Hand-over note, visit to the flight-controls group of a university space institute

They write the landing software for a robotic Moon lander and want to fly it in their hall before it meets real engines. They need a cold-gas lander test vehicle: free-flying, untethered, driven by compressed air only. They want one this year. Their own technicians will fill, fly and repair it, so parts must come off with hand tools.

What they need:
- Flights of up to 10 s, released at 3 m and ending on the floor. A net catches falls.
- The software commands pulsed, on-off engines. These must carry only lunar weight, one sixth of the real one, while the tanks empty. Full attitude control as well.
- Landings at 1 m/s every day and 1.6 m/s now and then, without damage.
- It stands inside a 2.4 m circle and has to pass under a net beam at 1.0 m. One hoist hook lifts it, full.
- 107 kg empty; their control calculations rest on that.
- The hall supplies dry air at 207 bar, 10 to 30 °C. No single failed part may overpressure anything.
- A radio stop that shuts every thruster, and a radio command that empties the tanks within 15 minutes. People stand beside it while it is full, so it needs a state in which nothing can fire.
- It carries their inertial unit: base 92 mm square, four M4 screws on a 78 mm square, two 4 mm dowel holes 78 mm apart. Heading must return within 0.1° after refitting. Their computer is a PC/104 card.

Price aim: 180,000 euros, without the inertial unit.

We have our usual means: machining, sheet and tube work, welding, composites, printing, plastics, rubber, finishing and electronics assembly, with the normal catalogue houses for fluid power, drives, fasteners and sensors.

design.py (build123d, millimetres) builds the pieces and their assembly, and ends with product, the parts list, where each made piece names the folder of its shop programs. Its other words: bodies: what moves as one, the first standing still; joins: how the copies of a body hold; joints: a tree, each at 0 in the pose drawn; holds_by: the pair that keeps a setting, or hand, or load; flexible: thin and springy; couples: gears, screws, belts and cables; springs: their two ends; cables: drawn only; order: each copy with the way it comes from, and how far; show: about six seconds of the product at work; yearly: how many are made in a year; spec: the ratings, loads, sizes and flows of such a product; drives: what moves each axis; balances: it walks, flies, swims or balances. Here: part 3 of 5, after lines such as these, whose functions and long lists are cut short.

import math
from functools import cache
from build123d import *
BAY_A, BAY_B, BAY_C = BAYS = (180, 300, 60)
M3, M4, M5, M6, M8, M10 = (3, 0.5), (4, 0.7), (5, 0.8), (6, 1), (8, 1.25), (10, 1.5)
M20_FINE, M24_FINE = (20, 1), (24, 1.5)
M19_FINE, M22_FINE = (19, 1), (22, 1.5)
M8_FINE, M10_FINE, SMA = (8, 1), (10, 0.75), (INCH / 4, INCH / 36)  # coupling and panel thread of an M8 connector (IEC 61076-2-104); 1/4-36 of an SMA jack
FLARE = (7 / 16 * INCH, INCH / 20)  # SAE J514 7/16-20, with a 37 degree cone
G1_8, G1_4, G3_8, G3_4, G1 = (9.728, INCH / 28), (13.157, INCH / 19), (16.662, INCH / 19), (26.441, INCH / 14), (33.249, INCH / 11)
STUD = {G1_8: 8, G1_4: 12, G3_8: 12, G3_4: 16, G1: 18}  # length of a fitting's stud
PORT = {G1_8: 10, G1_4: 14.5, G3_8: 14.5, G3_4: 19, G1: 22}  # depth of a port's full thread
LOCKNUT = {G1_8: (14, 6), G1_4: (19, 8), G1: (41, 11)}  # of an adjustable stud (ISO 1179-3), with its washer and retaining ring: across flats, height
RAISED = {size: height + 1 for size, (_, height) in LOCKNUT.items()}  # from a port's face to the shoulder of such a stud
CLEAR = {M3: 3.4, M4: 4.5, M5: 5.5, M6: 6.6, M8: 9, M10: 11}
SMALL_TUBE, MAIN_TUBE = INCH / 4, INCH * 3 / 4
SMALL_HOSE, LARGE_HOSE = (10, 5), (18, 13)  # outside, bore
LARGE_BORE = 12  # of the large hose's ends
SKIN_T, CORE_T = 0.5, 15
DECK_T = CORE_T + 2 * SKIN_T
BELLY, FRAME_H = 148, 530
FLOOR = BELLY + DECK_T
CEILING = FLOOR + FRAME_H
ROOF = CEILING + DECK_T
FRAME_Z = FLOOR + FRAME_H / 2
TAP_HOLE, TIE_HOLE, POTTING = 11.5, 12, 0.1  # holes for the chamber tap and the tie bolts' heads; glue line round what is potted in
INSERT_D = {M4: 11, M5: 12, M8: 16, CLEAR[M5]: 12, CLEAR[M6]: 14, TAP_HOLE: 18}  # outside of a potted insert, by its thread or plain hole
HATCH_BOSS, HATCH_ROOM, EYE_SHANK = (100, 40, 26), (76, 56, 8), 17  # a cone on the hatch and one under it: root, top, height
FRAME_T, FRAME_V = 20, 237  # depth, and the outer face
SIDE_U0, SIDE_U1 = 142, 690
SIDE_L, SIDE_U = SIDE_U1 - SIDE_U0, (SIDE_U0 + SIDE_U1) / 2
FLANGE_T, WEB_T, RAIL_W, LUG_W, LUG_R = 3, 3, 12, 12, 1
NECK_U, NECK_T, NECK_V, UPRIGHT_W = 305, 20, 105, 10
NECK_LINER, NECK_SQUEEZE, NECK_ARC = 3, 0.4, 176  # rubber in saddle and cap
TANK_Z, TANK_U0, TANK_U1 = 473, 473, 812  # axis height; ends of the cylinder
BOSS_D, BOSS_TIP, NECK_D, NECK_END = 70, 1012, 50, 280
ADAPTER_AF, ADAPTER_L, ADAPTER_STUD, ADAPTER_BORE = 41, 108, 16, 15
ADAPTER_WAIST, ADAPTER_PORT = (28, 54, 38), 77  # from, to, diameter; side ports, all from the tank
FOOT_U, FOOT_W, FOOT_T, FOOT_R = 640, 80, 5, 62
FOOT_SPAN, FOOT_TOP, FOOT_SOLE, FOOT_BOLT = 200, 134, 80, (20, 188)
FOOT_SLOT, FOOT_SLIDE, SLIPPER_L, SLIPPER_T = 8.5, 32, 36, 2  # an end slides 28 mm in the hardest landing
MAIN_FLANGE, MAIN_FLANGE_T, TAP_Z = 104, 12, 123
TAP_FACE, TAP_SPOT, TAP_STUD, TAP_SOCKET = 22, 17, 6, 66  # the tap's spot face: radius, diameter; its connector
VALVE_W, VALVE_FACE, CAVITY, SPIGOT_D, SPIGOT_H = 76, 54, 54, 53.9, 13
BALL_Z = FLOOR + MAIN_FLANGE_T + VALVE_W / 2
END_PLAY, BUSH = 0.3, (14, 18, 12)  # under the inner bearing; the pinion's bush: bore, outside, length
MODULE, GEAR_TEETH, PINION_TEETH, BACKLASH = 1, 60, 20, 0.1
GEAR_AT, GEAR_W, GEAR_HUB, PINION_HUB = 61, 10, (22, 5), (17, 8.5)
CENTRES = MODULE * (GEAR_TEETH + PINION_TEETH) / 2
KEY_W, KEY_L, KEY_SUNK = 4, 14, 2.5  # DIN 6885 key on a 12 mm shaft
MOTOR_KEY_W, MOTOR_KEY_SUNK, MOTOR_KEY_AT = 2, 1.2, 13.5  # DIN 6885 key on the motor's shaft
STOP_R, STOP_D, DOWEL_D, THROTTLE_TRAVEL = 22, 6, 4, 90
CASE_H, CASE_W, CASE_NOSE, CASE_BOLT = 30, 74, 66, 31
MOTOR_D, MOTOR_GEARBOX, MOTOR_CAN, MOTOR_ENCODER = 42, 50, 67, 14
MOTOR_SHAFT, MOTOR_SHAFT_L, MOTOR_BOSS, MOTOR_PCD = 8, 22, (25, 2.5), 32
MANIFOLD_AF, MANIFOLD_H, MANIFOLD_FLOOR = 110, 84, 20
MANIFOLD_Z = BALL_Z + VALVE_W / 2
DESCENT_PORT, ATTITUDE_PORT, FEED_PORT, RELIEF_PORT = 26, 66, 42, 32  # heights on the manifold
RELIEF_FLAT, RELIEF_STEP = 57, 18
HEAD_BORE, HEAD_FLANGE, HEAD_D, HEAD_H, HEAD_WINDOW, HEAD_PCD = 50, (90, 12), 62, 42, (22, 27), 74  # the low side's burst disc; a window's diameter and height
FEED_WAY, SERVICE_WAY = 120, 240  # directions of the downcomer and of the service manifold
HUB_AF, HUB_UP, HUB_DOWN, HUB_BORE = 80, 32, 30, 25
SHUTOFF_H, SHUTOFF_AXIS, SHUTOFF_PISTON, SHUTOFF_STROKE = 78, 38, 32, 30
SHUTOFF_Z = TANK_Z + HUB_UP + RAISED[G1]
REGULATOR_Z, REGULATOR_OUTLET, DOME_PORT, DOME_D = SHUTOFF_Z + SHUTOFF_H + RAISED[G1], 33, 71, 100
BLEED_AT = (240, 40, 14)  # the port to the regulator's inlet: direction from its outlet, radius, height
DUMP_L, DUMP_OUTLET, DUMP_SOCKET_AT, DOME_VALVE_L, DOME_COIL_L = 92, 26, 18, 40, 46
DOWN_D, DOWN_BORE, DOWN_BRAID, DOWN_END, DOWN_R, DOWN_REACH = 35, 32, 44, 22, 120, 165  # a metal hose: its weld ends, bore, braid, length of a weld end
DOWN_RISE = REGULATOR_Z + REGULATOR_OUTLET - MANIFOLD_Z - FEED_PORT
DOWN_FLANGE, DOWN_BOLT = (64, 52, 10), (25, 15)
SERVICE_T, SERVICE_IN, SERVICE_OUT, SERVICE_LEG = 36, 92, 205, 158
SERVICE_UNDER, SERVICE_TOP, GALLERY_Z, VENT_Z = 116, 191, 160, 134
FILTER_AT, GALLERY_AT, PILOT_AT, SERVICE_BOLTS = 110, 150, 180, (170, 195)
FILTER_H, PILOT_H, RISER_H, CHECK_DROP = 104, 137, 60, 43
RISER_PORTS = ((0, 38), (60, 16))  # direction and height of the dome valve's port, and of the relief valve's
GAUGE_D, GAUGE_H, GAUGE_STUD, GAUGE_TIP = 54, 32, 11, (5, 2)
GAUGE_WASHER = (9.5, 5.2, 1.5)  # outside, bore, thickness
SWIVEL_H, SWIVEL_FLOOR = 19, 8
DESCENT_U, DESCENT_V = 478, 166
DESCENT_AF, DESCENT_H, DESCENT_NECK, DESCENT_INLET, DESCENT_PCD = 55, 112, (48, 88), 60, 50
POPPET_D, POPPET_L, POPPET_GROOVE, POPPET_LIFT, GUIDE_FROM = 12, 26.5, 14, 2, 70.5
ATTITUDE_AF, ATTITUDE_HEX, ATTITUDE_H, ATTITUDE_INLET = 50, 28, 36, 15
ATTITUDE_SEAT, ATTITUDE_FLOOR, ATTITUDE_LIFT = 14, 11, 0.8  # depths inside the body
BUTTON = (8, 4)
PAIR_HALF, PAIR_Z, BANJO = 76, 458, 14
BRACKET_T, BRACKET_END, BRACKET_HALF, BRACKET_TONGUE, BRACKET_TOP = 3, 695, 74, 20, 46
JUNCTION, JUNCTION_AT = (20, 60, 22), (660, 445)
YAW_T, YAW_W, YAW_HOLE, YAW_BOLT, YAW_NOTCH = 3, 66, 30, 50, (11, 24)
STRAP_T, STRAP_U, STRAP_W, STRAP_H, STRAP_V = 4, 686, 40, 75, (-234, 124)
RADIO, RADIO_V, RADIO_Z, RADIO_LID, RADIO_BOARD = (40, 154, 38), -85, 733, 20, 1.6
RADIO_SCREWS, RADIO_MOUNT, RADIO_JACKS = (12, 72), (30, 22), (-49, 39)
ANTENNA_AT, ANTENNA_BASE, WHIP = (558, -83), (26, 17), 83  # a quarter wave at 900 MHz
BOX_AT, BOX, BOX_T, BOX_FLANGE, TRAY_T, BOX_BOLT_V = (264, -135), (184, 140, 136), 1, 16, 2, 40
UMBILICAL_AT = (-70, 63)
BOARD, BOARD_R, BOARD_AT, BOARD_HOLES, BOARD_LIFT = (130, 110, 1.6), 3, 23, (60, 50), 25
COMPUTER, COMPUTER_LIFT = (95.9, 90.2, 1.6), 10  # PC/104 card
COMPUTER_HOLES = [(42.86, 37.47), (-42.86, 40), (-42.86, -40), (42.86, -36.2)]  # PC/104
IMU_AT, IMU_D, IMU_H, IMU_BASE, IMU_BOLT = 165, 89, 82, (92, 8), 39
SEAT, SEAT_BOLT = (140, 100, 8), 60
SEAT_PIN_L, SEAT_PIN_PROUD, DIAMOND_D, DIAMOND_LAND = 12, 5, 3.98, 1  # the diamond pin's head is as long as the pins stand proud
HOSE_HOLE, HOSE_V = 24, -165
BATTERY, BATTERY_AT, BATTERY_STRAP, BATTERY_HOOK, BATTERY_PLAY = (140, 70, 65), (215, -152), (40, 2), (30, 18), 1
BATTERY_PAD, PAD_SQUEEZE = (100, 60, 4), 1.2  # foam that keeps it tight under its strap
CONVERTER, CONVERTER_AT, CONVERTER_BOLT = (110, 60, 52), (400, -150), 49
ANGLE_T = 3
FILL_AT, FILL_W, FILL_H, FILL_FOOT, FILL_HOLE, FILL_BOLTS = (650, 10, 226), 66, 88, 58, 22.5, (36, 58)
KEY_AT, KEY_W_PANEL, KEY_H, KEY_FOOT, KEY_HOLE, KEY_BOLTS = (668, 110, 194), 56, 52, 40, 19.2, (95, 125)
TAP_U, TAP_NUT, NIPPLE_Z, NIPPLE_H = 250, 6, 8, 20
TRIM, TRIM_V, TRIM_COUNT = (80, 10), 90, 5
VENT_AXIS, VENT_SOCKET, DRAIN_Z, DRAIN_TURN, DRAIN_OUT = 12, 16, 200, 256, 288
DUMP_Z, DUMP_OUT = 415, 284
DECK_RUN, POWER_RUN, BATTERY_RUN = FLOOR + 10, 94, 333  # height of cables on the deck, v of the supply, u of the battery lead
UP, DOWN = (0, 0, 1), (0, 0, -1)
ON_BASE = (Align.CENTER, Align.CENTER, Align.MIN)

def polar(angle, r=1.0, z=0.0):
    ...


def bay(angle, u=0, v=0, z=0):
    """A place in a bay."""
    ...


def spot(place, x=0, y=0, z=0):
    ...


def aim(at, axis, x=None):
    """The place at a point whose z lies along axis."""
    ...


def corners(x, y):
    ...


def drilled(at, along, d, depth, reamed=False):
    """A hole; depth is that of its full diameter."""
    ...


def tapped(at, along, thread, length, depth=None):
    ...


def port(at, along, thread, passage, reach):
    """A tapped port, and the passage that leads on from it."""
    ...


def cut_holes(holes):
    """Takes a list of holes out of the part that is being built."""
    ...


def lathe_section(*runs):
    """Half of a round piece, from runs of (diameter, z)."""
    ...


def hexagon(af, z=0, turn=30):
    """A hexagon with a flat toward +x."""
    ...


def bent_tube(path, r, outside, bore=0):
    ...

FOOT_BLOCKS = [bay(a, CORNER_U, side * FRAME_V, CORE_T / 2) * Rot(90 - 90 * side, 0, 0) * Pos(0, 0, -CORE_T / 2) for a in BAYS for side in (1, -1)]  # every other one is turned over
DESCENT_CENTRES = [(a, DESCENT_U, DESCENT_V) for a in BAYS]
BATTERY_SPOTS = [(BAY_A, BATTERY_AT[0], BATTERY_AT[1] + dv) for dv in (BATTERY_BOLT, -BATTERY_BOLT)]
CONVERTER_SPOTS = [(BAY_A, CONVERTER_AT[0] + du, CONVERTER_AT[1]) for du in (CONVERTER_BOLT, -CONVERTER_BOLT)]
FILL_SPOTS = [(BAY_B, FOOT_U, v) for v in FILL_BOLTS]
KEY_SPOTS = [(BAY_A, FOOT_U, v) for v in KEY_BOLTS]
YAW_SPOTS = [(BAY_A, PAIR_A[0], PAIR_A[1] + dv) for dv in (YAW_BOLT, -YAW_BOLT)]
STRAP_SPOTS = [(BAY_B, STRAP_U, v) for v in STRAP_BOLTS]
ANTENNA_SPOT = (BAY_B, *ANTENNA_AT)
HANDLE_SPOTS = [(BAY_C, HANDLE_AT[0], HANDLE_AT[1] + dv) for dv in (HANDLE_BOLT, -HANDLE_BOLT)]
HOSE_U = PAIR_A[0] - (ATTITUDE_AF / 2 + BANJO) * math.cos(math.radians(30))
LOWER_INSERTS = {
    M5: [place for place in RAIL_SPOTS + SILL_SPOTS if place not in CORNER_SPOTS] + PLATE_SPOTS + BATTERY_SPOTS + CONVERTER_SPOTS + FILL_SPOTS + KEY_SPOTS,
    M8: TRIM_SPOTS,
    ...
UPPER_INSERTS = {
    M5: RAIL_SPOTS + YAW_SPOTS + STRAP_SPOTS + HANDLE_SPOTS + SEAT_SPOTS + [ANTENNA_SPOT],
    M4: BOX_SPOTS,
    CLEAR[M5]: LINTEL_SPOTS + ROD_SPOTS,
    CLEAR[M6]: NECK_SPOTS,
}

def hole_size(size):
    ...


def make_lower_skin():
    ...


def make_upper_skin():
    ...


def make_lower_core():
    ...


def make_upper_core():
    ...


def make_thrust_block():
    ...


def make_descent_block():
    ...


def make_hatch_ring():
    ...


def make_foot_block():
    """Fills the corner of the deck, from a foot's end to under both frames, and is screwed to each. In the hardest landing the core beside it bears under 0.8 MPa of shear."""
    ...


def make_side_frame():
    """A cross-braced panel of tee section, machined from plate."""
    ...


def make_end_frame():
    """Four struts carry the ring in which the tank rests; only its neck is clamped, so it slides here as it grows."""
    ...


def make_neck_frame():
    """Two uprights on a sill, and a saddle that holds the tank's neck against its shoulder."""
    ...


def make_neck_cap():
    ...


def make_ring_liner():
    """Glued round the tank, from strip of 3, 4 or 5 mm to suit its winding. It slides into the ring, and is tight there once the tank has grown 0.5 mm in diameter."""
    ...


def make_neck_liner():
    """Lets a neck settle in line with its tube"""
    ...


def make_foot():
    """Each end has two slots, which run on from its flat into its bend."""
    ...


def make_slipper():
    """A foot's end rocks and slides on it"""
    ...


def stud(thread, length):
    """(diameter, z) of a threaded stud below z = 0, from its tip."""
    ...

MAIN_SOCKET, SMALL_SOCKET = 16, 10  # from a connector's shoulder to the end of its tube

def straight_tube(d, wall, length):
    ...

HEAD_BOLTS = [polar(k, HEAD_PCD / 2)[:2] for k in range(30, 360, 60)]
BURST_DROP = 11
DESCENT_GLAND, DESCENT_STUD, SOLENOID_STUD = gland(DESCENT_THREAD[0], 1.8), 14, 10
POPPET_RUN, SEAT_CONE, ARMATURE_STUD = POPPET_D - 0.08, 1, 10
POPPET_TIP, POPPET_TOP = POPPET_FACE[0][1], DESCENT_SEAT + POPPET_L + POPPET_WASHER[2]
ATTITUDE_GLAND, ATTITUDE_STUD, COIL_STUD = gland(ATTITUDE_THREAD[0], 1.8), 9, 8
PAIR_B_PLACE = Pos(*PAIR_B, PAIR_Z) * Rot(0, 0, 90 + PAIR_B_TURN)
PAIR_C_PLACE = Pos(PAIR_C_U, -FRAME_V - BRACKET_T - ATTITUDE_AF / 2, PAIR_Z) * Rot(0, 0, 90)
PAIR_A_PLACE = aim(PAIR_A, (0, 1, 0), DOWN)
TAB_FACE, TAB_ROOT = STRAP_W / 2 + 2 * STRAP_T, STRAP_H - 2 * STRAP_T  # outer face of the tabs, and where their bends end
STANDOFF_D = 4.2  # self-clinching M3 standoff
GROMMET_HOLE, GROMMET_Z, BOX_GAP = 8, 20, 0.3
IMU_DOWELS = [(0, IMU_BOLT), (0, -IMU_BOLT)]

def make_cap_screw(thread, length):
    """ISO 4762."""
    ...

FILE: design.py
def make_diamond_pin():
    """Its two lands, on x, set the inertial unit's heading. Along y it lets the holes' distance stray by 0.11, and the round dowel by 0.02 more"""
    shank, slope = SEAT_PIN_L - SEAT_PIN_PROUD, math.tan(math.radians(30))
    tip = (math.sqrt(DIAMOND_D ** 2 - DIAMOND_LAND ** 2) + DIAMOND_LAND / slope) / 2
    with BuildPart() as pin:
        revolve(lathe_section([(0, 0), (DOWEL_D - 0.8, 0), (DOWEL_D, 0.4), (DOWEL_D, shank), (DIAMOND_D, shank), (DIAMOND_D, SEAT_PIN_L - 1), (DIAMOND_D - 1, SEAT_PIN_L), (0, SEAT_PIN_L)]), Axis.Z)
        with BuildSketch(Plane.XY.offset(shank)):
            Circle(DOWEL_D)
            Polygon((tip, 0), (0, tip * slope), (-tip, 0), (0, -tip * slope), mode=Mode.SUBTRACT)
        extrude(amount=SEAT_PIN_PROUD, mode=Mode.SUBTRACT)
    return pin.part


@cache
def make_o_ring(bore, cord):
    with BuildPart() as ring:
        Torus((bore + cord) / 2, cord / 2)
    return ring.part


def make_inner_ring(bore, outside, width, race):
    return straight_tube(race, (race - bore) / 2, width)


def make_outer_ring(bore, outside, width, race):
    return straight_tube(outside, (outside - race) / 2 - 0.1, width)


def make_key(width):
    with BuildPart() as key:
        with BuildSketch():
            SlotOverall(KEY_L, width)
        extrude(amount=width)
    return key.part


def make_pinion_bush():
    return straight_tube(BUSH[1], (BUSH[1] - BUSH[0]) / 2, BUSH[2])


def make_insert(size):
    """For a honeycomb panel; its waist and the potting round it are left off"""
    return straight_tube(INSERT_D[size], (INSERT_D[size] - hole_size(size)) / 2, CORE_T)


def make_standoff(length):
    return straight_tube(STANDOFF_D, (STANDOFF_D - M3[0]) / 2, length)


def make_panel_nut(d, af, height):
    with BuildPart() as nut:
        extrude(hexagon(af), amount=height)
        Hole(d / 2)
    return nut.part


def make_eye_bolt():
    """DIN 580 M10."""
    with BuildPart() as eye:
        revolve(lathe_section([(0, -EYE_SHANK)], stud(M10, EYE_SHANK), [(25, 0), (25, 4), (14, 8), (0, 8)]), Axis.Z)
        with Locations(Pos(0, 0, 22.5) * Rot(90, 0, 0)):
            Torus(17.5, 5)
    return eye.part


def make_bushing(hole, length):
    with BuildPart() as bushing:
        revolve(lathe_section([(hole - 0.1, -length), (hole - 0.1, 0), (hole + 4, 0), (hole + 4, 1.5), (hole - 2, 1.5), (hole - 3, 0.5), (hole - 3, -length)]), Axis.Z)
    return bushing.part


def make_grommet():
    with BuildPart() as grommet:
        revolve(lathe_section([(5, 1.5), (11, 1.5), (11, 0), (GROMMET_HOLE, 0), (GROMMET_HOLE, -BOX_T), (11, -BOX_T), (11, -BOX_T - 1.5), (5, -BOX_T - 1.5)]), Axis.Z)
    return grommet.part


def make_cable_clip():
    """A self-adhesive saddle; the cable runs along x."""
    with BuildPart() as clip:
        Box(20, 20, 2, align=ON_BASE)
        with BuildSketch(Plane.YZ):
            with Locations((0, DECK_RUN - FLOOR)):
                Circle(5.5)
                Rectangle(6, DECK_RUN - FLOOR, align=(Align.CENTER, Align.MAX))
                Circle(4, mode=Mode.SUBTRACT)
        extrude(amount=4, both=True)
    return clip.part


def make_cable_tie(u, v):
    """Round an inner post and the tube that stands at u, v; in the coordinates of its bay."""
    near, far = (min(SIDE_U0, u - SMALL_TUBE / 2) - 0.05, FRAME_V - FRAME_T), (SIDE_U0 + RAIL_W + 0.05, v + SMALL_TUBE / 2)
    inside = (far[0] - near[0], far[1] - near[1])
    with BuildPart() as tie:
        with BuildSketch(Pos((near[0] + far[0]) / 2, (near[1] + far[1]) / 2)):
            RectangleRounded(inside[0] + 2, inside[1] + 2, 1)
            with Locations((0, inside[1] / 2 + 3)):
                Rectangle(6, 5)
            Rectangle(*inside, mode=Mode.SUBTRACT)
        extrude(amount=2.4, both=True)
    return tie.part


# ---------------------------------------------------------------- bought air parts; a shoulder on z = 0, its stud below

# A straight fitting has a seal ring in its shoulder (ISO 1179-2), which seals on its port's flat face; the ring is left off
# One that must point one way is a banjo, or has an adjustable stud (ISO 1179-3): it is screwed home, backed off by less than a turn, and its locknut then seals it

HOSE_SOCKET, LARGE_SOCKET = 18, 28
FLARE_L, FLARE_CONE = 8, (9.7, 5, 3.1)  # thread; the cone's two diameters and its length


def port_stud(thread):
    return stud(thread, STUD[thread])


def long_stud(thread):
    """Length of an adjustable stud."""
    return STUD[thread] + RAISED[thread]


def adjustable_stud(thread):
    return [(0, -long_stud(thread)), *stud(thread, long_stud(thread))]


def raised(face, thread):
    """The place of a fitting with an adjustable stud, from that of its port's face."""
    return face * Pos(0, 0, RAISED[thread])


def make_locknut(thread):
    """Its washer, O-ring and retaining ring are drawn as one collar"""
    af, height = LOCKNUT[thread]
    with BuildPart() as nut:
        Cylinder(af / 2 + 0.5, height / 4, align=ON_BASE)
        extrude(hexagon(af, height / 4), amount=0.75 * height)
        Hole(thread[0] / 2)
    return nut.part


def fitting(thread, bore, hexes, barrel, socket_d=0, socket_z=0, stud_l=None):
    """A stud, a barrel (diameter, length) with hexagons (across flats, from, to), and a socket for a tube or hose."""
    stud_l = stud_l or STUD[thread]
    with BuildPart() as part:
        revolve(lathe_section([(0, -stud_l)], stud(thread, stud_l), [(barrel[0], 0), (barrel[0], barrel[1]), (0, barrel[1])]), Axis.Z)
        for af, z0, z1 in hexes:
            extrude(hexagon(af, z0), amount=z1 - z0)
        if bore:
            Hole(bore / 2)
        if socket_d:
            with Locations((0, 0, socket_z)):
                Cylinder(socket_d / 2, barrel[1], align=ON_BASE, mode=Mode.SUBTRACT)
    return part.part


def cross_holes(d, z, count, reach):
    """Cuts evenly spaced outlets, whose jets cancel, in the part that is being built."""
    with Locations(*[aim((0, 0, z), polar(k * 360 / count)) for k in range(count)]):
        Cylinder(d / 2, reach, align=ON_BASE, mode=Mode.SUBTRACT)


def make_main_connector():
    return fitting(G3_4, ADAPTER_BORE, [(32, 0, 10), (29, 18, 38)], (25, 40), MAIN_TUBE, MAIN_SOCKET)


def make_tap_connector():
    """A bonded washer under its shoulder keeps its stud out of the chamber."""
    return fitting(G1_8, 4.5, [(14, 0, 10), (14, TAP_SOCKET - 14, TAP_SOCKET - 4), (14, TAP_SOCKET + 1, TAP_SOCKET + 12)], (11, TAP_SOCKET + 14), SMALL_TUBE, TAP_SOCKET, TAP_STUD)


def make_gallery_connector():
    return fitting(G1_8, 4.5, [(14, 0, 6), (14, 11, 22)], (11, 24), SMALL_TUBE, SMALL_SOCKET)


def make_large_hose_end():
    return fitting(G3_8, LARGE_BORE, [(22, 0, 10), (22, 13, 24)], (21, 48), LARGE_HOSE[0], LARGE_SOCKET)


def make_small_hose_end():
    return fitting(G1_8, SMALL_HOSE[1], [(14, 0, 8), (14, 10, 16)], (13, 32), SMALL_HOSE[0], HOSE_SOCKET)


def make_port_plug():
    return fitting(G1_8, 0, [(19, 0, 8)], (12, 9))


def make_transducer():
    return fitting(G1_4, 0, [(22, 0, 10), (14, 52, 62)], (20, 52))


def make_temperature_probe():
    return fitting(G1_4, 0, [(19, 0, 10), (14, 30, 40)], (12, 30))


NIPPLE_L = NIPPLE_Z + DECK_T + FLARE_L


def make_bulkhead_nipple():
    """Its cone seals in the elbow, under the deck; its locknut is then run down onto the deck."""
    wide, narrow, length = FLARE_CONE
    with BuildPart() as nipple:
        add(fitting(FLARE, 4.5, [(19, 0, NIPPLE_H)], (17, NIPPLE_H), G1_4[0], NIPPLE_H - PORT[G1_4], NIPPLE_L))
        revolve(lathe_section([(4.5, -NIPPLE_L), (wide - 0.4, -NIPPLE_L), (wide - 0.4, -NIPPLE_L - 0.27), (narrow, -NIPPLE_L - length), (4.5, -NIPPLE_L - length)]), Axis.Z)
    return nipple.part


def make_filter():
    return fitting(G1_4, 8, [(19, 0, 12), (30, 84, FILTER_H)], (16, FILTER_H), G1_4[0], FILTER_H - PORT[G1_4]) + Pos(0, 0, 18) * straight_tube(32, 8.5, 66)


def make_dump_valve():
    """Open unless its coil is fed, which the key does at SAFE and at ARMED. The radio, a flat battery or the key at OFF empties the tanks: 10 minutes from full. Its outlet points along +x."""
    with BuildPart() as valve:
        add(fitting(G1_4, 0, [(22, 0, 12)], (21, DUMP_L - 6), stud_l=long_stud(G1_4)))
        revolve(lathe_section([(0, 14), (28, 14), (28, 40), (36, 40), (36, DUMP_L - 9), (32, DUMP_L - 6), (9, DUMP_L - 6), (9, DUMP_L), (0, DUMP_L)]), Axis.Z)
        side_socket((0, 0, DUMP_OUTLET), (1, 0, 0), SMALL_TUBE, DUMP_SOCKET_AT, 4, (13, DUMP_SOCKET_AT + 12))
        cut_holes([drilled((0, 0, -long_stud(G1_4)), UP, 4, long_stud(G1_4) + 12)])
    return valve.part

def make_dome_valve():
    """Loads the dome through an orifice within a second of the isolation valve's opening, and vents it at rest, so the regulator is shut at every start. Its stud is its inlet, and its coil lies along +x."""
    with BuildPart() as valve:
        revolve(lathe_section(adjustable_stud(G1_8), [(0, 0)]), Axis.Z)
        Box(22, 22, DOME_VALVE_L, align=ON_BASE)
        with Locations(aim((0, 0, DOME_VALVE_L / 2), (1, 0, 0))):
            Cylinder(10.5, DOME_COIL_L - 6, align=ON_BASE)
            Cylinder(4.5, DOME_COIL_L, align=ON_BASE)  # M8 socket
        Hole(1.5)
        cut_holes([tapped((0, 0, DOME_VALVE_L), DOWN, G1_8, PORT[G1_8])])
    return valve.part


def make_burst_head():
    """A disc of 50 mm under a cap with six windows. It passes the 14 kg/s of a regulator that sticks wide open, and holds the manifold under 53 bar."""
    flange, t = HEAD_FLANGE
    with BuildPart() as head:
        outside = [(SPIGOT_D - 2, -8), (SPIGOT_D, -7), (SPIGOT_D, 0), (flange, 0), (flange, t), (HEAD_D, t), (HEAD_D, HEAD_H - 1), (HEAD_D - 2, HEAD_H)]
        revolve(lathe_section(outside, [(0, HEAD_H), (0, t - 1), (HEAD_BORE, t - 1), (HEAD_BORE, -8)]), Axis.Z)
        with Locations((0, 0, t + 1)):
            Cylinder(HEAD_BORE / 2, HEAD_H - t - 4, align=ON_BASE, mode=Mode.SUBTRACT)
        cross_holes(*HEAD_WINDOW, 6, HEAD_D)
        with Locations(*HEAD_BOLTS):
            Hole(CLEAR[M6] / 2)
    return head.part


def side_socket(at, way, d, bottom, bore, nut):
    """Adds a branch along way, from a point on the axis: a nut (across flats, to) with a socket."""
    plane = Plane(at, z_dir=way)
    extrude(plane * hexagon(nut[0]), amount=nut[1])
    with Locations(plane):
        Cylinder(bore / 2, nut[1], align=ON_BASE, mode=Mode.SUBTRACT)
    with Locations(plane.offset(bottom)):
        Cylinder(d / 2, nut[1], align=ON_BASE, mode=Mode.SUBTRACT)


def angle_fitting(thread, af, height, level, branches, bore=4.5, adjustable=False):
    """A stud and an upright hexagon with branches (way, socket, its bottom, nut) at one level."""
    stud_l = long_stud(thread) if adjustable else STUD[thread]
    with BuildPart() as part:
        revolve(lathe_section([(0, -stud_l)], stud(thread, stud_l), [(0, 0)]), Axis.Z)
        extrude(hexagon(af), amount=height)
        for way, d, bottom, nut in branches:
            side_socket((0, 0, level), way, d, bottom, bore, nut)
        with Locations((0, 0, -stud_l)):
            Cylinder(bore / 2, stud_l + level + bore / 2 + 0.5, align=ON_BASE, mode=Mode.SUBTRACT)
        for way, *_ in branches:
            with Locations(Plane((0, 0, level), z_dir=way)):
                Cylinder(bore / 2, af, align=ON_BASE, mode=Mode.SUBTRACT)
    return part.part


TUBE_END = (SMALL_TUBE, SMALL_SOCKET, (13, 24))
TUBE_BRANCH = ((1, 0, 0), *TUBE_END)
HOSE_BRANCH = (SMALL_HOSE[0], HOSE_SOCKET, (14, 32))
SIDE_PORT = 15  # face of a port in a branch


def make_banjo_elbow():
    return angle_fitting(G1_8, 18, 24, BANJO, [TUBE_BRANCH])


def make_banjo_tee():
    return angle_fitting(G1_8, 18, 24, BANJO, [TUBE_BRANCH, ((-1, 0, 0), *HOSE_BRANCH)])


def make_burst_disc():
    return angle_fitting(G1_8, 19, BURST_DROP + 14, BURST_DROP, [TUBE_BRANCH], adjustable=True)


def make_filter_banjo():
    return angle_fitting(G1_4, 19, 26, TANK_Z - FLOOR - SERVICE_TOP - FILTER_H, [TUBE_BRANCH, ((0, 1, 0), *TUBE_END)])


def make_hub_banjo():
    return angle_fitting(G1_8, 18, 24, BANJO, [((0, -1, 0), *TUBE_END)])


def make_check_valve():
    return angle_fitting(G1_4, 26, CHECK_DROP + 14, CHECK_DROP, [((1, 0, 0), G1_8[0], SIDE_PORT - PORT[G1_8], (17, SIDE_PORT))], adjustable=True)


def make_gauge_riser():
    """Joins the pilot regulator's outlet to its gauge, its relief valve and the dome valve."""
    with BuildPart() as riser:
        add(fitting(G1_8, 4.4, [(14, 0, 5), (24, 5, RISER_H)], (12, RISER_H), G1_4[0], RISER_H - PORT[G1_4], long_stud(G1_8)))
        for turn, z in RISER_PORTS:
            side_socket((0, 0, z), polar(turn), G1_8[0], SIDE_PORT - PORT[G1_8], 4.5, (17, SIDE_PORT))
        Hole(2.2)
    return riser.part


def make_pilot_relief():
    """Its 4 mm seat passes 0.09 kg/s at 40 bar, twice what the pilot regulator's 1 mm seat does if it sticks open on full tanks"""
    with BuildPart() as valve:
        add(fitting(G1_8, 0, [(17, 0, 8), (14, 36, 42)], (15, 40)))
        cut_holes([drilled((0, 0, -STUD[G1_8]), UP, 4, STUD[G1_8] + 7)])
        cross_holes(3.5, 13, 4, 8)
    return valve.part


def make_gauge_swivel():
    """Its nut draws the gauge down onto the washer with the dial facing any way. A 0.5 mm orifice guards the gauge, and throttles a burst one"""
    with BuildPart() as swivel:
        add(fitting(G1_4, 0.5, [(19, 0, 5), (19, 6, SWIVEL_H)], (16, SWIVEL_H), G1_4[0], SWIVEL_FLOOR))
        cut_holes([drilled((0, 0, SWIVEL_FLOOR), DOWN, GAUGE_TIP[0] + 0.5, 1.5), drilled((0, 0, -STUD[G1_4]), UP, 4, STUD[G1_4])])
    return swivel.part


def make_tap_elbow():
    """From the axis of its tube up to the deck."""
    rise, (wide, narrow, length) = BELLY - TAP_Z, FLARE_CONE
    mouth = rise - FLARE_L
    with BuildPart() as elbow:
        extrude(hexagon(17, -8), amount=rise + 8)
        side_socket((0, 0, 0), (-1, 0, 0), SMALL_TUBE, SMALL_SOCKET, 4.5, (13, 24))
        seat = [(4.4, mouth - length - 0.4), (wide - 1.5, mouth - 1), (FLARE[0], mouth - 1)]
        revolve(lathe_section([(0, -3), (4.4, -3)], seat, [(FLARE[0], rise), (0, rise)]), Axis.Z, mode=Mode.SUBTRACT)
    return elbow.part


def make_muffler():
    """From the end of its tube downward; it blows out to two opposite sides, so it doesn't bend the tube."""
    with BuildPart() as muffler:
        revolve(lathe_section([(0, -34), (9, -34), (9, -14), (11, -14), (11, 12), (0, 12)]), Axis.Z)
        extrude(hexagon(14, -12), amount=22)
        revolve(lathe_section([(0, -31), (4.5, -31), (4.5, 0), (SMALL_TUBE, 0), (SMALL_TUBE, 12), (0, 12)]), Axis.Z, mode=Mode.SUBTRACT)
        for z in (-20, -27):
            cross_holes(3.5, z, 2, 6)
    return muffler.part


def make_disc_cap():
    """Catches a burst disc's petals, and lets its air out all round"""
    with BuildPart() as cap:
        revolve(lathe_section([(4.5, 0), (SMALL_TUBE, 0), (SMALL_TUBE, 16), (14, 16), (14, 32), (0, 32), (0, 29), (9, 29), (9, 19), (4.5, 19)]), Axis.Z)
        cross_holes(3.5, 24, 4, 8)
    return cap.part


def make_pilot_regulator():
    with BuildPart() as pilot:
        barrel = [(14, 0), (14, 24), (24, 30), (27, 30), (27, 112), (24, 112), (24, 116), (27, 116), (27, PILOT_H - 3), (20, PILOT_H)]
        floor = PILOT_H - PORT[G1_8]
        revolve(lathe_section([(0, -STUD[G1_8])], port_stud(G1_8), barrel, [(G1_8[0], PILOT_H), (G1_8[0], floor), (0, floor)]), Axis.Z)
        extrude(hexagon(17, 2), amount=10)
        Hole(2)
    return pilot.part


def make_relief_valve():
    """An angle valve: its barrel lies along x. One takes what leaks past the regulator's seat, another an overfill of the tanks."""
    level = 15
    with BuildPart() as valve:
        revolve(lathe_section(adjustable_stud(G1_4), [(19, 0), (19, level - 2), (0, level - 2)]), Axis.Z)
        with Locations(aim((0, 0, level), (1, 0, 0))) as barrel:
            Cylinder(13, 56)
        extrude(barrel.locations[0] * hexagon(22, 28), amount=10)
        with Locations(barrel.locations[0] * Pos(0, 0, 52)):
            Cylinder(11, 28)
        cut_holes([drilled((0, 0, -long_stud(G1_4)), UP, 7, long_stud(G1_4) + level - 8), drilled((-28, 0, level), (1, 0, 0), 10, 12)])
    return valve.part


VENT_FACE, VENT_PLUG = 25, 4


def make_vent_valve():
    """A quarter-turn plug valve, which empties full tanks in a quarter of an hour; its outlet points along +x."""
    with BuildPart() as valve:
        revolve(lathe_section(adjustable_stud(G1_8), [(0, 0)]), Axis.Z)
        Box(24, 24, VENT_FACE, align=ON_BASE)
        side_socket((0, 0, VENT_AXIS), (1, 0, 0), SMALL_TUBE, VENT_SOCKET, 4, (13, 28))
        revolve(lathe_section([(0, -long_stud(G1_8)), (4, -long_stud(G1_8)), (4, VENT_PLUG), (12, VENT_PLUG), (12, VENT_FACE), (0, VENT_FACE)]), Axis.Z, mode=Mode.SUBTRACT)
    return valve.part


def make_vent_handle():
    """Plug and wing handle, shut."""
    with BuildPart() as handle:
        with Locations((0, 0, VENT_PLUG)):
            Cylinder(5.97, VENT_FACE - VENT_PLUG + 2, align=ON_BASE)
        with BuildSketch(Plane.XY.offset(VENT_FACE + 0.5)):
            Circle(12)
            SlotOverall(52, 12, rotation=90)
        extrude(amount=15)
        cut_holes([drilled((0, 0, VENT_PLUG), UP, 4, VENT_AXIS - VENT_PLUG + 3), drilled((0, 6, VENT_AXIS), (0, -1, 0), 3.8, 5)])
    return handle.part


def make_gauge_case():
    """Its dial faces -y."""
    with BuildPart() as case:
        tip = -GAUGE_STUD - GAUGE_TIP[1]
        revolve(lathe_section([(0, -2), (2.5, -2), (2.5, tip), (GAUGE_TIP[0], tip), (GAUGE_TIP[0], -GAUGE_STUD)], stud(G1_4, GAUGE_STUD), [(0, 0)]), Axis.Z)
        Box(14, 14, GAUGE_H - GAUGE_D / 2 + 3, align=ON_BASE)
        with BuildSketch(Plane.XZ.offset(-10).shift_origin((0, 10, GAUGE_H))):
            Circle(GAUGE_D / 2)
        extrude(amount=27)
        with BuildSketch(Plane.XZ.offset(12).shift_origin((0, -12, GAUGE_H))):
            Circle(GAUGE_D / 2 - 1.5)
        extrude(amount=5, mode=Mode.SUBTRACT)
    return case.part


def make_gauge_dial():
    with BuildPart() as dial:
        Cylinder(GAUGE_D / 2 - 1.5, 2, align=ON_BASE)
        Hole(1.03)
        with BuildSketch(Plane.XY.offset(1.7)):
            with PolarLocations(GAUGE_D / 2 - 6, 11, -45, 270, endpoint=True):
                Rectangle(5, 0.8)
        extrude(amount=1, mode=Mode.SUBTRACT)
    return dial.part


def make_gauge_pointer():
    with BuildPart() as pointer:
        Cylinder(1, 2.2, align=ON_BASE)
        with BuildSketch(Plane.XY.offset(2.2)):
            Circle(3)
            Polygon((-8, -1.5), (21, -0.4), (21, 0.4), (-8, 1.5), align=None)
        extrude(amount=0.8)
    return pointer.part


def bolted_cover(plane, d, count):
    """Adds a ring of bolt heads on a plane."""
    with BuildSketch(plane, mode=Mode.PRIVATE) as heads:
        with PolarLocations(d / 2, count, 180 / count):
            RegularPolygon(5.5, 6)
    extrude(heads.sketch, amount=5)


PISTON_SEAT, PISTON_BACK = SHUTOFF_STROKE - HUB_BORE / 2 - 0.5, 66  # ends of the piston's bore, from the passage


def make_isolation_valve():
    """Upright passage; the piston and its bonnet lie along +x."""
    bonnet = Plane((0, 0, SHUTOFF_AXIS), z_dir=(1, 0, 0))
    with BuildPart() as valve:
        revolve(lathe_section(adjustable_stud(G1), [(58, 0), (58, SHUTOFF_H), (0, SHUTOFF_H)]), Axis.Z)
        add(bonnet.location * Solid.revolve(lathe_section([(0, 0), (54, 0), (54, 50), (88, 54), (88, 70), (48, 72), (44, 90), (0, 90)]).face(), 360, Axis.Z))
        bolted_cover(bonnet.offset(70), 72, 8)
        Hole(HUB_BORE / 2)
        with Locations((0, 0, SHUTOFF_H - PORT[G1])):
            Cylinder(G1[0] / 2, PORT[G1], align=ON_BASE, mode=Mode.SUBTRACT)
        with Locations(bonnet.offset(-PISTON_SEAT)):
            Cylinder(SHUTOFF_PISTON / 2, PISTON_SEAT + PISTON_BACK, align=ON_BASE, mode=Mode.SUBTRACT)
    return valve.part


def make_isolation_piston():
    """Drawn back, open."""
    with BuildPart() as piston:
        with Locations(aim((SHUTOFF_STROKE - PISTON_SEAT, 0, SHUTOFF_AXIS), (1, 0, 0))):
            Cylinder(SHUTOFF_PISTON / 2 - 0.03, PISTON_SEAT + PISTON_BACK - SHUTOFF_STROKE, align=ON_BASE)
    return piston.part


def make_regulator():
    """Inlet below, a flanged outlet toward +x, and the dome's port 60 degrees on. Opposite that, a port leads to the inlet, for the hand bleed. With its dome vented it bleeds its outlet."""
    with BuildPart() as regulator:
        outside = [(50, 0), (80, 8), (80, 62), (DOME_D, 62), (DOME_D, 80), (68, 80), (62, 92), (44, 99), (0, 101)]
        revolve(lathe_section(adjustable_stud(G1), outside), Axis.Z)
        with BuildSketch(Plane.YZ.shift_origin((0, 0, REGULATOR_OUTLET))):
            RectangleRounded(*DOWN_FLANGE[:2], 6)
        extrude(amount=MANIFOLD_AF / 2)
        bolted_cover(Plane.XY.offset(80), 84, 8)
        cut_holes([
            drilled((0, 0, -long_stud(G1)), UP, HUB_BORE, long_stud(G1) + REGULATOR_OUTLET), drilled((MANIFOLD_AF / 2, 0, REGULATOR_OUTLET), (-1, 0, 0), DOWN_BORE, MANIFOLD_AF / 2 + 6),
            tapped(polar(60, DOME_D / 2, DOME_PORT), polar(60, -1), G1_8, PORT[G1_8]),
            *port(polar(*BLEED_AT), polar(BLEED_AT[0], -1), G1_8, 3, BLEED_AT[1] - 10),
            *[tapped((MANIFOLD_AF / 2, y, REGULATOR_OUTLET + z), (-1, 0, 0), M5, 12) for y, z in corners(*DOWN_BOLT)],
        ])
    return regulator.part


def make_hand_bleed():
    """Lets out the air that is shut in between isolation valve and regulator. A long hex key turns it from between two inner posts; drawn shut."""
    with BuildPart() as bleed:
        add(fitting(G1_8, 0, [(14, 0, 8)], (12, 18)))
        extrude(hexagon(4, 14), amount=5, mode=Mode.SUBTRACT)
        cross_holes(2, 11, 2, 8)
    return bleed.part


FILL_BACK = 36


def make_fill_coupling():
    """Its nipple points up; the bulkhead stud has a port for the hose."""
    with BuildPart() as coupling:
        outside = [(22, -FILL_BACK), (22, 0), (38, 0), (38, 34), (33, 36), (33, 42), (36, 42), (36, 48), (30, 50), (30, 56), (33, 56), (33, 62), (22, 70), (18, 70), (18, 84), (15, 86), (15, 90), (18, 92), (18, 100), (15, 104)]
        revolve(lathe_section(outside, [(0, 104), (0, PORT[G1_8] - FILL_BACK), (G1_8[0], PORT[G1_8] - FILL_BACK), (G1_8[0], -FILL_BACK)]), Axis.Z)
        extrude(hexagon(41), amount=18)
        Hole(2.5)
    return coupling.part


SOLENOID_H, ARMATURE_D, ARMATURE_L, ARMATURE_NECK, ARMATURE_PLAY = 43, 16, 44, (14, 17), 0.4  # its play leaves the poppet to its own guide
COIL_H, PLUNGER_D, PLUNGER_L = 22, 12, 30


def make_descent_solenoid():
    """A coil on a pressure-tight tube."""
    top = POPPET_TOP + ARMATURE_L + POPPET_LIFT - DESCENT_H
    with BuildPart() as solenoid:
        outside = [(45, 0), (45, SOLENOID_H - 10), (46, SOLENOID_H - 10), (46, SOLENOID_H - 2), (42, SOLENOID_H), (0, SOLENOID_H)]
        revolve(lathe_section(stud(M24_FINE, SOLENOID_STUD), outside, [(0, top), (ARMATURE_D + ARMATURE_PLAY, top), (ARMATURE_D + ARMATURE_PLAY, -SOLENOID_STUD)]), Axis.Z)
        with Locations(aim((-20, 0, 12), (-1, 0, 0))):
            Cylinder(6, 10, align=ON_BASE)  # M12 socket
    return solenoid.part


def make_descent_armature():
    with BuildPart() as armature:
        revolve(lathe_section(stud(M5, ARMATURE_STUD), [(ARMATURE_NECK[0], 0), ARMATURE_NECK, (ARMATURE_D, ARMATURE_NECK[1] + 1), (ARMATURE_D, ARMATURE_L), (2, ARMATURE_L), (2, -ARMATURE_STUD)]), Axis.Z)
    return armature.part


def make_attitude_solenoid():
    top = ATTITUDE_SEAT + PLUNGER_L + ATTITUDE_LIFT - ATTITUDE_H
    with BuildPart() as solenoid:
        outside = [(50, 0), (50, 5), (48, 6), (48, 10), (50, 11), (50, COIL_H - 3), (44, COIL_H), (26, COIL_H), (26, COIL_H + 14), (0, COIL_H + 14)]
        revolve(lathe_section(stud(M20_FINE, COIL_STUD), outside, [(0, top), (PLUNGER_D + 0.1, top), (PLUNGER_D + 0.1, -COIL_STUD)]), Axis.Z)
        with Locations(aim((-10, 0, COIL_H + 8), (-1, 0, 0))):
            Cylinder(4.5, 12, align=ON_BASE)  # M8 socket
    return solenoid.part


PLUNGER_FOOT = 3


def make_attitude_plunger():
    with BuildPart() as plunger:
        revolve(lathe_section([(0, BUTTON[1]), BUTTON, (BUTTON[0], 0), (PLUNGER_D + 4, 0), (PLUNGER_D + 4, PLUNGER_FOOT), (PLUNGER_D, PLUNGER_FOOT), (PLUNGER_D, PLUNGER_L), (0, PLUNGER_L)]), Axis.Z)
    return plunger.part


def make_seal_button():
    with BuildPart() as button:
        Cylinder(BUTTON[0] / 2, BUTTON[1], align=ON_BASE)
    return button.part


PLUNGER_SPRING = ATTITUDE_H - COIL_STUD - ATTITUDE_SEAT - PLUNGER_FOOT


def make_attitude_spring():
    return straight_tube(PLUNGER_D + 3, 0.8, PLUNGER_SPRING)


# Hoses, each in the coordinates of its bay, but the dome's in those of the vehicle
HOSE_R, DESCENT_HOSE_R = 55, 90
PAIR_INLET = Rot(0, 0, 120) * aim((ATTITUDE_AF / 2, 0, 0), (1, 0, 0), UP)  # x runs along the pair
HOSE_START = (MANIFOLD_AF / 2 + HOSE_SOCKET, 0, MANIFOLD_Z + ATTITUDE_PORT)
HOSE_TURN = (150, 0, HOSE_START[2])
CHECK_PLACE = raised(bay(SERVICE_WAY, FILTER_AT, 0, FLOOR + SERVICE_UNDER) * aim((0, 0, 0), DOWN, polar(60)), G1_4)
CHECK_INLET = CHECK_PLACE * aim((SIDE_PORT, 0, CHECK_DROP), (1, 0, 0))
RISER_PLACE = raised(Pos(polar(SERVICE_WAY, PILOT_AT, FLOOR + SERVICE_TOP + PILOT_H)) * Rot(0, 0, FEED_WAY), G1_8)
RISER_OUTLET, RISER_RELIEF = [RISER_PLACE * aim(polar(turn, SIDE_PORT, z), polar(turn), UP) for turn, z in RISER_PORTS]
DOME_VALVE = raised(RISER_OUTLET, G1_8)
DOME_OUTLET = DOME_VALVE * Pos(0, 0, DOME_VALVE_L)
DOME_INLET = aim(polar(FEED_WAY + 60, DOME_D / 2, REGULATOR_Z + DOME_PORT), polar(FEED_WAY + 60), UP)
FILL_PLACE = aim(FILL_AT, (0, -1, 0))
FILL_OUTLET = FILL_PLACE * aim((0, 0, -FILL_BACK), DOWN)


def pair_feed(pair, out=0):
    """A point on the axis of a pair's hose, so far out from its end."""
    return spot(pair * PAIR_INLET, ATTITUDE_INLET - PAIR_HALF - HOSE_SOCKET - out, 0, BANJO)


def make_descent_hose():
    low, high = FLOOR + DESCENT_INLET, MANIFOLD_Z + DESCENT_PORT
    path = [(MANIFOLD_AF / 2 + LARGE_SOCKET, 0, high), (150, 0, high), (335, DESCENT_V, low), (DESCENT_U - DESCENT_AF / 2 - LARGE_SOCKET, DESCENT_V, low)]
    return bent_tube(path, DESCENT_HOSE_R, *LARGE_HOSE)


def make_yaw_hose():
    end = pair_feed(PAIR_A_PLACE)
    path = [HOSE_START, HOSE_TURN, (240, HOSE_V, 330), (240, HOSE_V, 640), (HOSE_U, HOSE_V, 640), (HOSE_U, HOSE_V, end[2]), end]
    return bent_tube(path, HOSE_R, *SMALL_HOSE)


def make_pitch_hose():
    path = [HOSE_START, HOSE_TURN, (285, -155, 255), (385, -175, 235), (455, -290, 235), pair_feed(PAIR_B_PLACE, 140), pair_feed(PAIR_B_PLACE)]
    return bent_tube(path, HOSE_R, *SMALL_HOSE)


def make_roll_hose():
    path = [HOSE_START, HOSE_TURN, (270, -150, 230), (335, -262, 215), (500, -275, 280), pair_feed(PAIR_C_PLACE, 90), pair_feed(PAIR_C_PLACE)]
    return bent_tube(path, HOSE_R, *SMALL_HOSE)


def make_fill_hose():
    inlet = bay(BAY_B).inverse() * CHECK_INLET
    path = [spot(FILL_OUTLET, z=HOSE_SOCKET), spot(FILL_OUTLET, z=94), (555, 135, 210), (330, -60, 195), spot(inlet, z=110), spot(inlet, z=HOSE_SOCKET)]
    return bent_tube(path, HOSE_R, *SMALL_HOSE)


def make_dome_hose():
    path = [spot(DOME_OUTLET, z=HOSE_SOCKET), spot(DOME_OUTLET, z=90), spot(DOME_INLET, z=115), spot(DOME_INLET, z=HOSE_SOCKET)]
    return bent_tube(path, HOSE_R, *SMALL_HOSE)


# ---------------------------------------------------------------- bought electrical parts

def make_motor_gearbox():
    with BuildPart() as gearbox:
        revolve(lathe_section([(0, -MOTOR_GEARBOX), (MOTOR_D, -MOTOR_GEARBOX), (MOTOR_D, 0), (MOTOR_BOSS[0], 0), MOTOR_BOSS, (MOTOR_SHAFT + 0.1, MOTOR_BOSS[1]), (MOTOR_SHAFT + 0.1, -8), (0, -8)]), Axis.Z)
        with PolarLocations(MOTOR_PCD / 2, 4, 45):
            Cylinder(M4[0] / 2, 16, mode=Mode.SUBTRACT)
    return gearbox.part


MOTOR_TAIL = MOTOR_GEARBOX + MOTOR_CAN + MOTOR_ENCODER


def make_motor_can():
    back = MOTOR_ENCODER - MOTOR_TAIL
    with BuildPart() as motor:
        revolve(lathe_section([(0, -MOTOR_TAIL), (38, -MOTOR_TAIL), (38, back), (MOTOR_D - 2, back), (MOTOR_D - 0.2, back + 1), (MOTOR_D - 0.2, -MOTOR_GEARBOX), (0, -MOTOR_GEARBOX)]), Axis.Z)
        with Locations((0, 0, -MOTOR_TAIL - 2.5)):
            Box(15, 5, 5)  # six-way plug
    return motor.part


def make_motor_shaft():
    with BuildPart() as shaft:
        revolve(lathe_section([(0, -8), (MOTOR_SHAFT - 0.02, -8), (MOTOR_SHAFT - 0.02, MOTOR_SHAFT_L - 0.4), (MOTOR_SHAFT - 0.8, MOTOR_SHAFT_L), (0, MOTOR_SHAFT_L)]), Axis.Z)
        with BuildSketch(Plane.YZ.offset(MOTOR_SHAFT / 2 - MOTOR_KEY_SUNK)):
            with Locations((0, MOTOR_KEY_AT)):
                SlotOverall(KEY_L, MOTOR_KEY_W, rotation=90)
        extrude(amount=MOTOR_SHAFT, mode=Mode.SUBTRACT)
    return shaft.part


def make_battery():
    with BuildPart() as battery:
        Box(*BATTERY, align=ON_BASE)
        fillet(battery.edges(), 4)
        with Locations((BATTERY[0] / 2 + 4, 0, 30)):
            Box(8, 16, 8)  # XT60 socket
    return battery.part


def make_battery_pad():
    with BuildPart() as pad:
        Box(*BATTERY_PAD, align=ON_BASE)
    return pad.part


def make_converter():
    length, width, height = CONVERTER
    with BuildPart() as converter:
        Box(length, width, 3, align=ON_BASE)
        Box(length - 24, width, height - 14, align=ON_BASE)
        with GridLocations(10, 0, 9, 1):
            Box(3, width, height, align=ON_BASE)
        with GridLocations(2 * CONVERTER_BOLT, 0, 2, 1):
            Hole(CLEAR[M5] / 2)
    return converter.part


def make_key_switch():
    with BuildPart() as switch:
        revolve(lathe_section([(0, -34), (16, -34), (16, -22), (19, -22), (19, 0), (23, 0), (21, 3), (12, 3), (12, -12), (0, -12)]), Axis.Z)
    return switch.part


def make_switch_key():
    with BuildPart() as key:
        with Locations((0, 0, -12)):
            Cylinder(5.97, 15, align=ON_BASE)
        with BuildSketch(Plane.XZ):
            with Locations((0, 14)):
                RectangleRounded(18, 16, 5)
            with Locations((0, 5)):
                Rectangle(7, 6)
        extrude(amount=1, both=True)
    return key.part


def make_flight_computer():
    with BuildPart() as card:
        Box(*COMPUTER, align=ON_BASE)
        with Locations(*COMPUTER_HOLES):
            Hole(1.6)
        Box(40, 40, 10, align=ON_BASE)  # processor under its heat sink
        with Locations((6 - COMPUTER[0] / 2, 0)):
            Box(8, 56, 9, align=ON_BASE)  # latching headers
    return card.part


def make_inertial_unit():
    with BuildPart() as unit:
        with BuildSketch():
            RectangleRounded(IMU_BASE[0], IMU_BASE[0], 7)
        extrude(amount=IMU_BASE[1])
        Cylinder(IMU_D / 2, IMU_H - 8, align=ON_BASE)
        with Locations((0, -IMU_D / 2, 40)):
            Box(30, 10, 10)  # micro-D socket
        with Locations(*corners(IMU_BOLT, IMU_BOLT)):
            Hole(CLEAR[M4] / 2)
        with Locations(*IMU_DOWELS):
            Cylinder(DOWEL_D / 2 + 0.02, 6, align=ON_BASE, mode=Mode.SUBTRACT)
    return unit.part


def make_radio_board():
    with BuildPart() as radio:
        Box(*RADIO[:2], RADIO_BOARD, align=ON_BASE)
        with Locations(*corners(*RADIO_SCREWS)):
            Hole(1.6)
        Box(28, 60, 9, align=ON_BASE)
    return radio.part


SOCKET_TAIL, SOCKET_NOSE, PLUG_FROM, PLUG_TO, JACK_TAIL, JACK_L = 12, 11, 4, 34, 7, 19


def make_radio_socket():
    """Six poles need an M8 connector, which is stouter and longer than the jack beside it"""
    return fitting(M10_FINE, 0, [(13, 0, 3)], (M8_FINE[0], SOCKET_NOSE), stud_l=SOCKET_TAIL)


def make_radio_plug():
    """In the coordinates of its socket."""
    nut = [(M8_FINE[0], SOCKET_NOSE), (M8_FINE[0], PLUG_FROM), (10, PLUG_FROM), (10, SOCKET_NOSE + 2), (8, SOCKET_NOSE + 2)]
    with BuildPart() as plug:
        revolve(lathe_section([(0, SOCKET_NOSE)], nut, [(8, PLUG_TO - 10), (5.5, PLUG_TO), (0, PLUG_TO)]), Axis.Z)
    return plug.part


def make_antenna_jack():
    """With the plug of the antenna's lead on it."""
    return fitting(SMA, 0, [(8, 0, 3), (8, 7, 13)], (5, JACK_L), stud_l=JACK_TAIL)


def make_antenna():
    """The deck's skin is its ground plane; its lead leaves along +x."""
    d, height = ANTENNA_BASE
    with BuildPart() as antenna:
        revolve(lathe_section([(0, -12)], stud(M5, 12), [(d, 0), (d, 9), (9, height), (6, height + 12), (3, height + 14), (3, height + WHIP - 1), (0, height + WHIP)]), Axis.Z)
        with Locations(aim((0, 0, 5), (1, 0, 0))):
            Cylinder(3, d / 2 + 6, align=ON_BASE)
    return antenna.part


def make_junction_block():
    """Two plugs in one housing, which let the pair come off without its loom."""
    with BuildPart() as block:
        Box(*JUNCTION, align=ON_BASE)
        chamfer(block.edges().group_by(Axis.Z)[-1], 2)
        with Locations((0, 0, JUNCTION[2])):
            Box(JUNCTION[0], 1, 4, mode=Mode.SUBTRACT)
    return block.part


def make_umbilical_socket():
    """Takes the ground crew's data lead; it flies capped."""
    with BuildPart() as socket:
        revolve(lathe_section([(0, -12), (M19_FINE[0], -12), (M19_FINE[0], 0), (24, 0), (24, 2), (18, 2), (18, 5), (22, 5), (22, 14), (20, 15), (0, 15)]), Axis.Z)
    return socket.part


# ---------------------------------------------------------------- where things stand

FLIP = Rot(180, 0, 0)
ALONG_U = aim((0, 0, 0), (1, 0, 0), (0, 1, 0))  # z along u, x along v
SIDE_PLACES = [bay(a) * aim((SIDE_U, side * (FRAME_V - FRAME_T), FRAME_Z), (0, side, 0), (1, 0, 0)) for a in BAYS for side in (1, -1)]
TANKS = [bay(a, z=TANK_Z) * ALONG_U for a in BAYS]
ADAPTERS = [bay(a) * aim((NECK_END, 0, TANK_Z), (-1, 0, 0), UP) for a in BAYS]
INSTRUMENTS = [bay(a, NECK_END - ADAPTER_PORT, 0, TANK_Z + ADAPTER_AF / 2) for a in BAYS]
DISCS = [raised(p * aim((0, 0, -ADAPTER_AF), DOWN, (0, 1, 0)), G1_8) for p in INSTRUMENTS]
STEM = Pos(0, 0, BALL_Z) * ALONG_U
MOTOR = STEM * Pos(CENTRES, 0, VALVE_FACE + CASE_H) * FLIP
MOTOR_SHAFT_PLACE = MOTOR * Rot(0, 0, -180 / PINION_TEETH)
PINION = STEM * Pos(CENTRES, 0, GEAR_AT) * Rot(0, 0, 180 / PINION_TEETH)
DOWN_FACES = [bay(FEED_WAY, MANIFOLD_AF / 2, 0, MANIFOLD_Z + FEED_PORT + z) * ALONG_U for z in (0, DOWN_RISE)]
HEAD_Z = MANIFOLD_Z + MANIFOLD_H
DUMP = raised(aim((HUB_AF / 2, 0, TANK_Z), (1, 0, 0), DOWN), G1_4)
DUMP_TUBE_AT = spot(bay(BAY_B).inverse(), DUMP_OUT)[:2]
LOW_RELIEF, TANK_RELIEF = raised(aim((0, -RELIEF_FLAT, MANIFOLD_Z + RELIEF_PORT), (0, -1, 0), UP), G1_4), raised(Pos(0, 0, TANK_Z - HUB_DOWN) * FLIP, G1_4)
SERVICE = bay(SERVICE_WAY, z=FLOOR)
SHUTOFF, REGULATOR = bay(SERVICE_WAY, z=SHUTOFF_Z), bay(FEED_WAY, z=REGULATOR_Z)
VENT = raised(SERVICE * aim((PILOT_AT, SERVICE_T / 2, VENT_Z), (0, 1, 0), DOWN), G1_8)
ADJUSTABLE = {G1_8: [*DISCS, VENT, RISER_PLACE, DOME_VALVE], G1_4: [LOW_RELIEF, TANK_RELIEF, DUMP, CHECK_PLACE], G1: [SHUTOFF, REGULATOR]}
SWIVELS = [INSTRUMENTS[0], RISER_PLACE * Pos(0, 0, RISER_H)]
GAUGES = [swivel * Pos(0, 0, SWIVEL_FLOOR + GAUGE_WASHER[2] + GAUGE_STUD) * Rot(0, 0, turn) for swivel, turn in zip(SWIVELS, (150, 230))]
DIALS = [gauge * aim((0, -12, GAUGE_H), (0, -1, 0), (1, 0, 0)) for gauge in GAUGES]
POINTER_TURNS, POINTER_ZERO = (35, 90), 225
DESCENTS = [bay(a, DESCENT_U, DESCENT_V, FLOOR) for a in BAYS]
PAIRS = [bay(a) * pair for a, pair in zip(BAYS, (PAIR_A_PLACE, PAIR_B_PLACE, PAIR_C_PLACE))]
JETS = [pair * turn * Pos(0, 0, -PAIR_HALF) for pair in PAIRS for turn in (Rot(), FLIP)]
INLET_Z = PAIR_HALF - ATTITUDE_INLET
AVIONICS = bay(BAY_C, *BOX_AT, ROOF)
BOARD_PLACE = AVIONICS * Pos(BOARD_AT, 0, BOARD_LIFT)
INERTIAL = bay(FEED_WAY, IMU_AT, 0, ROOF)
SEAT_PINS = [INERTIAL * Pos(x, y, SEAT[2] + SEAT_PIN_PROUD - SEAT_PIN_L) for x, y in IMU_DOWELS]
RADIO_PLACE = bay(BAY_B, STRAP_U + TAB_FACE + RADIO[0] / 2, RADIO_V, RADIO_Z)
RADIO_LEAD, RADIO_COAX = [RADIO_PLACE * Pos(0, y, 0) * FLIP for y in RADIO_JACKS]
ANTENNA = bay(*ANTENNA_SPOT, ROOF)
JUNCTION_PLACE = bay(BAY_B) * aim((JUNCTION_AT[0], -FRAME_V - BRACKET_T, JUNCTION_AT[1]), (0, -1, 0), (1, 0, 0))
UMBILICAL = AVIONICS * aim((UMBILICAL_AT[0], -BOX[1] / 2, TRAY_T + UMBILICAL_AT[1]), (0, -1, 0))
KEY_PLACE = bay(BAY_A, *KEY_AT) * ALONG_U
MANIFOLD_SENSOR = aim((MANIFOLD_AF / 2, 0, MANIFOLD_Z + ATTITUDE_PORT), (1, 0, 0))
NIPPLE = bay(BAY_A, TAP_U, 0, FLOOR + NIPPLE_Z)
CHAMBER_SENSOR = NIPPLE * Pos(0, 0, NIPPLE_H)

LOWER_CORE_Z, UPPER_CORE_Z = BELLY + SKIN_T, CEILING + SKIN_T
TRIM_H = TRIM_COUNT * TRIM[1]
LOWER_BRACKET_SCREWS = [(BATTERY_SPOTS, BATTERY_STRAP[1]), (CONVERTER_SPOTS, 3), (FILL_SPOTS + KEY_SPOTS, ANGLE_T)]
UPPER_BRACKET_SCREWS = [(YAW_SPOTS, YAW_T), (HANDLE_SPOTS + STRAP_SPOTS, STRAP_T)]


def radial(way, r, z):
    return bay(way, r, 0, z) * ALONG_U


def many(piece, places):
    return [place * piece for place in places]


def screws(thread, length, spots, z, turn=Rot()):
    return many(make_cap_screw(thread, length), [bay(*place, z) * turn for place in spots])


def locknuts(thread):
    return many(make_locknut(thread), [place * Pos(0, 0, -RAISED[thread]) for place in ADJUSTABLE[thread]])


def inserts(size):
    """Those of the lower deck first."""
    return many(make_insert(size), [bay(*place, z) for deck, z in ((LOWER_INSERTS, LOWER_CORE_Z), (UPPER_INSERTS, UPPER_CORE_Z)) for place in deck.get(size, ())])


if __name__ == "__main__":
    assembly = Compound(children=[
        *many(make_lower_skin(), [Pos(0, 0, BELLY), Pos(0, 0, FLOOR - SKIN_T)]),  # Lower skin
        Pos(0, 0, LOWER_CORE_Z) * make_lower_core(),  # Lower core-1
        Pos(0, 0, LOWER_CORE_Z) * make_thrust_block(),  # Thrust block-1
        *many(make_descent_block(), [bay(*place, LOWER_CORE_Z) for place in DESCENT_CENTRES]),  # Descent block
        *many(make_foot_block(), [Pos(0, 0, LOWER_CORE_Z) * place for place in FOOT_BLOCKS]),  # Foot block
        *many(make_upper_skin(), [Pos(0, 0, CEILING), Pos(0, 0, ROOF - SKIN_T)]),  # Upper skin
        Pos(0, 0, UPPER_CORE_Z) * make_upper_core(),  # Upper core-1
        Pos(0, 0, UPPER_CORE_Z) * make_hatch_ring(),  # Hatch ring-1
        *inserts(M5),  # Deck insert
        *inserts(M4),  # Box insert
        *inserts(M8),  # Trim insert
        *inserts(CLEAR[M5]),  # Small sleeve
        *inserts(CLEAR[M6]),  # Large sleeve
        *inserts(TAP_HOLE),  # Tap sleeve
        *many(make_side_frame(), SIDE_PLACES),  # Side frame
        *many(make_end_frame(), [radial(a, SIDE_U1, FRAME_Z) for a in BAYS]),  # End frame
        *many(make_neck_frame(), [radial(a, NECK_U - NECK_T / 2, FRAME_Z) for a in BAYS]),  # Neck frame
        *many(make_neck_cap(), [radial(a, NECK_U - NECK_T / 2, TANK_Z) for a in BAYS]),  # Neck cap
        *many(make_neck_liner(), [radial(a, NECK_U - NECK_T / 2, TANK_Z) * Rot(0, 0, k - NECK_ARC / 2) for k in (270, 90) for a in BAYS]),  # Neck liner
        *many(make_ring_liner(), [radial(a, SIDE_U1, TANK_Z) for a in BAYS]),  # Ring liner
        *many(make_foot(), [bay(a, FOOT_U) for a in BAYS]),  # Foot
        *many(make_slipper(), [bay(a, FOOT_U, side * FOOT_BOLT[1], BELLY - SLIPPER_T) for a in BAYS for side in (1, -1)]),  # Slipper
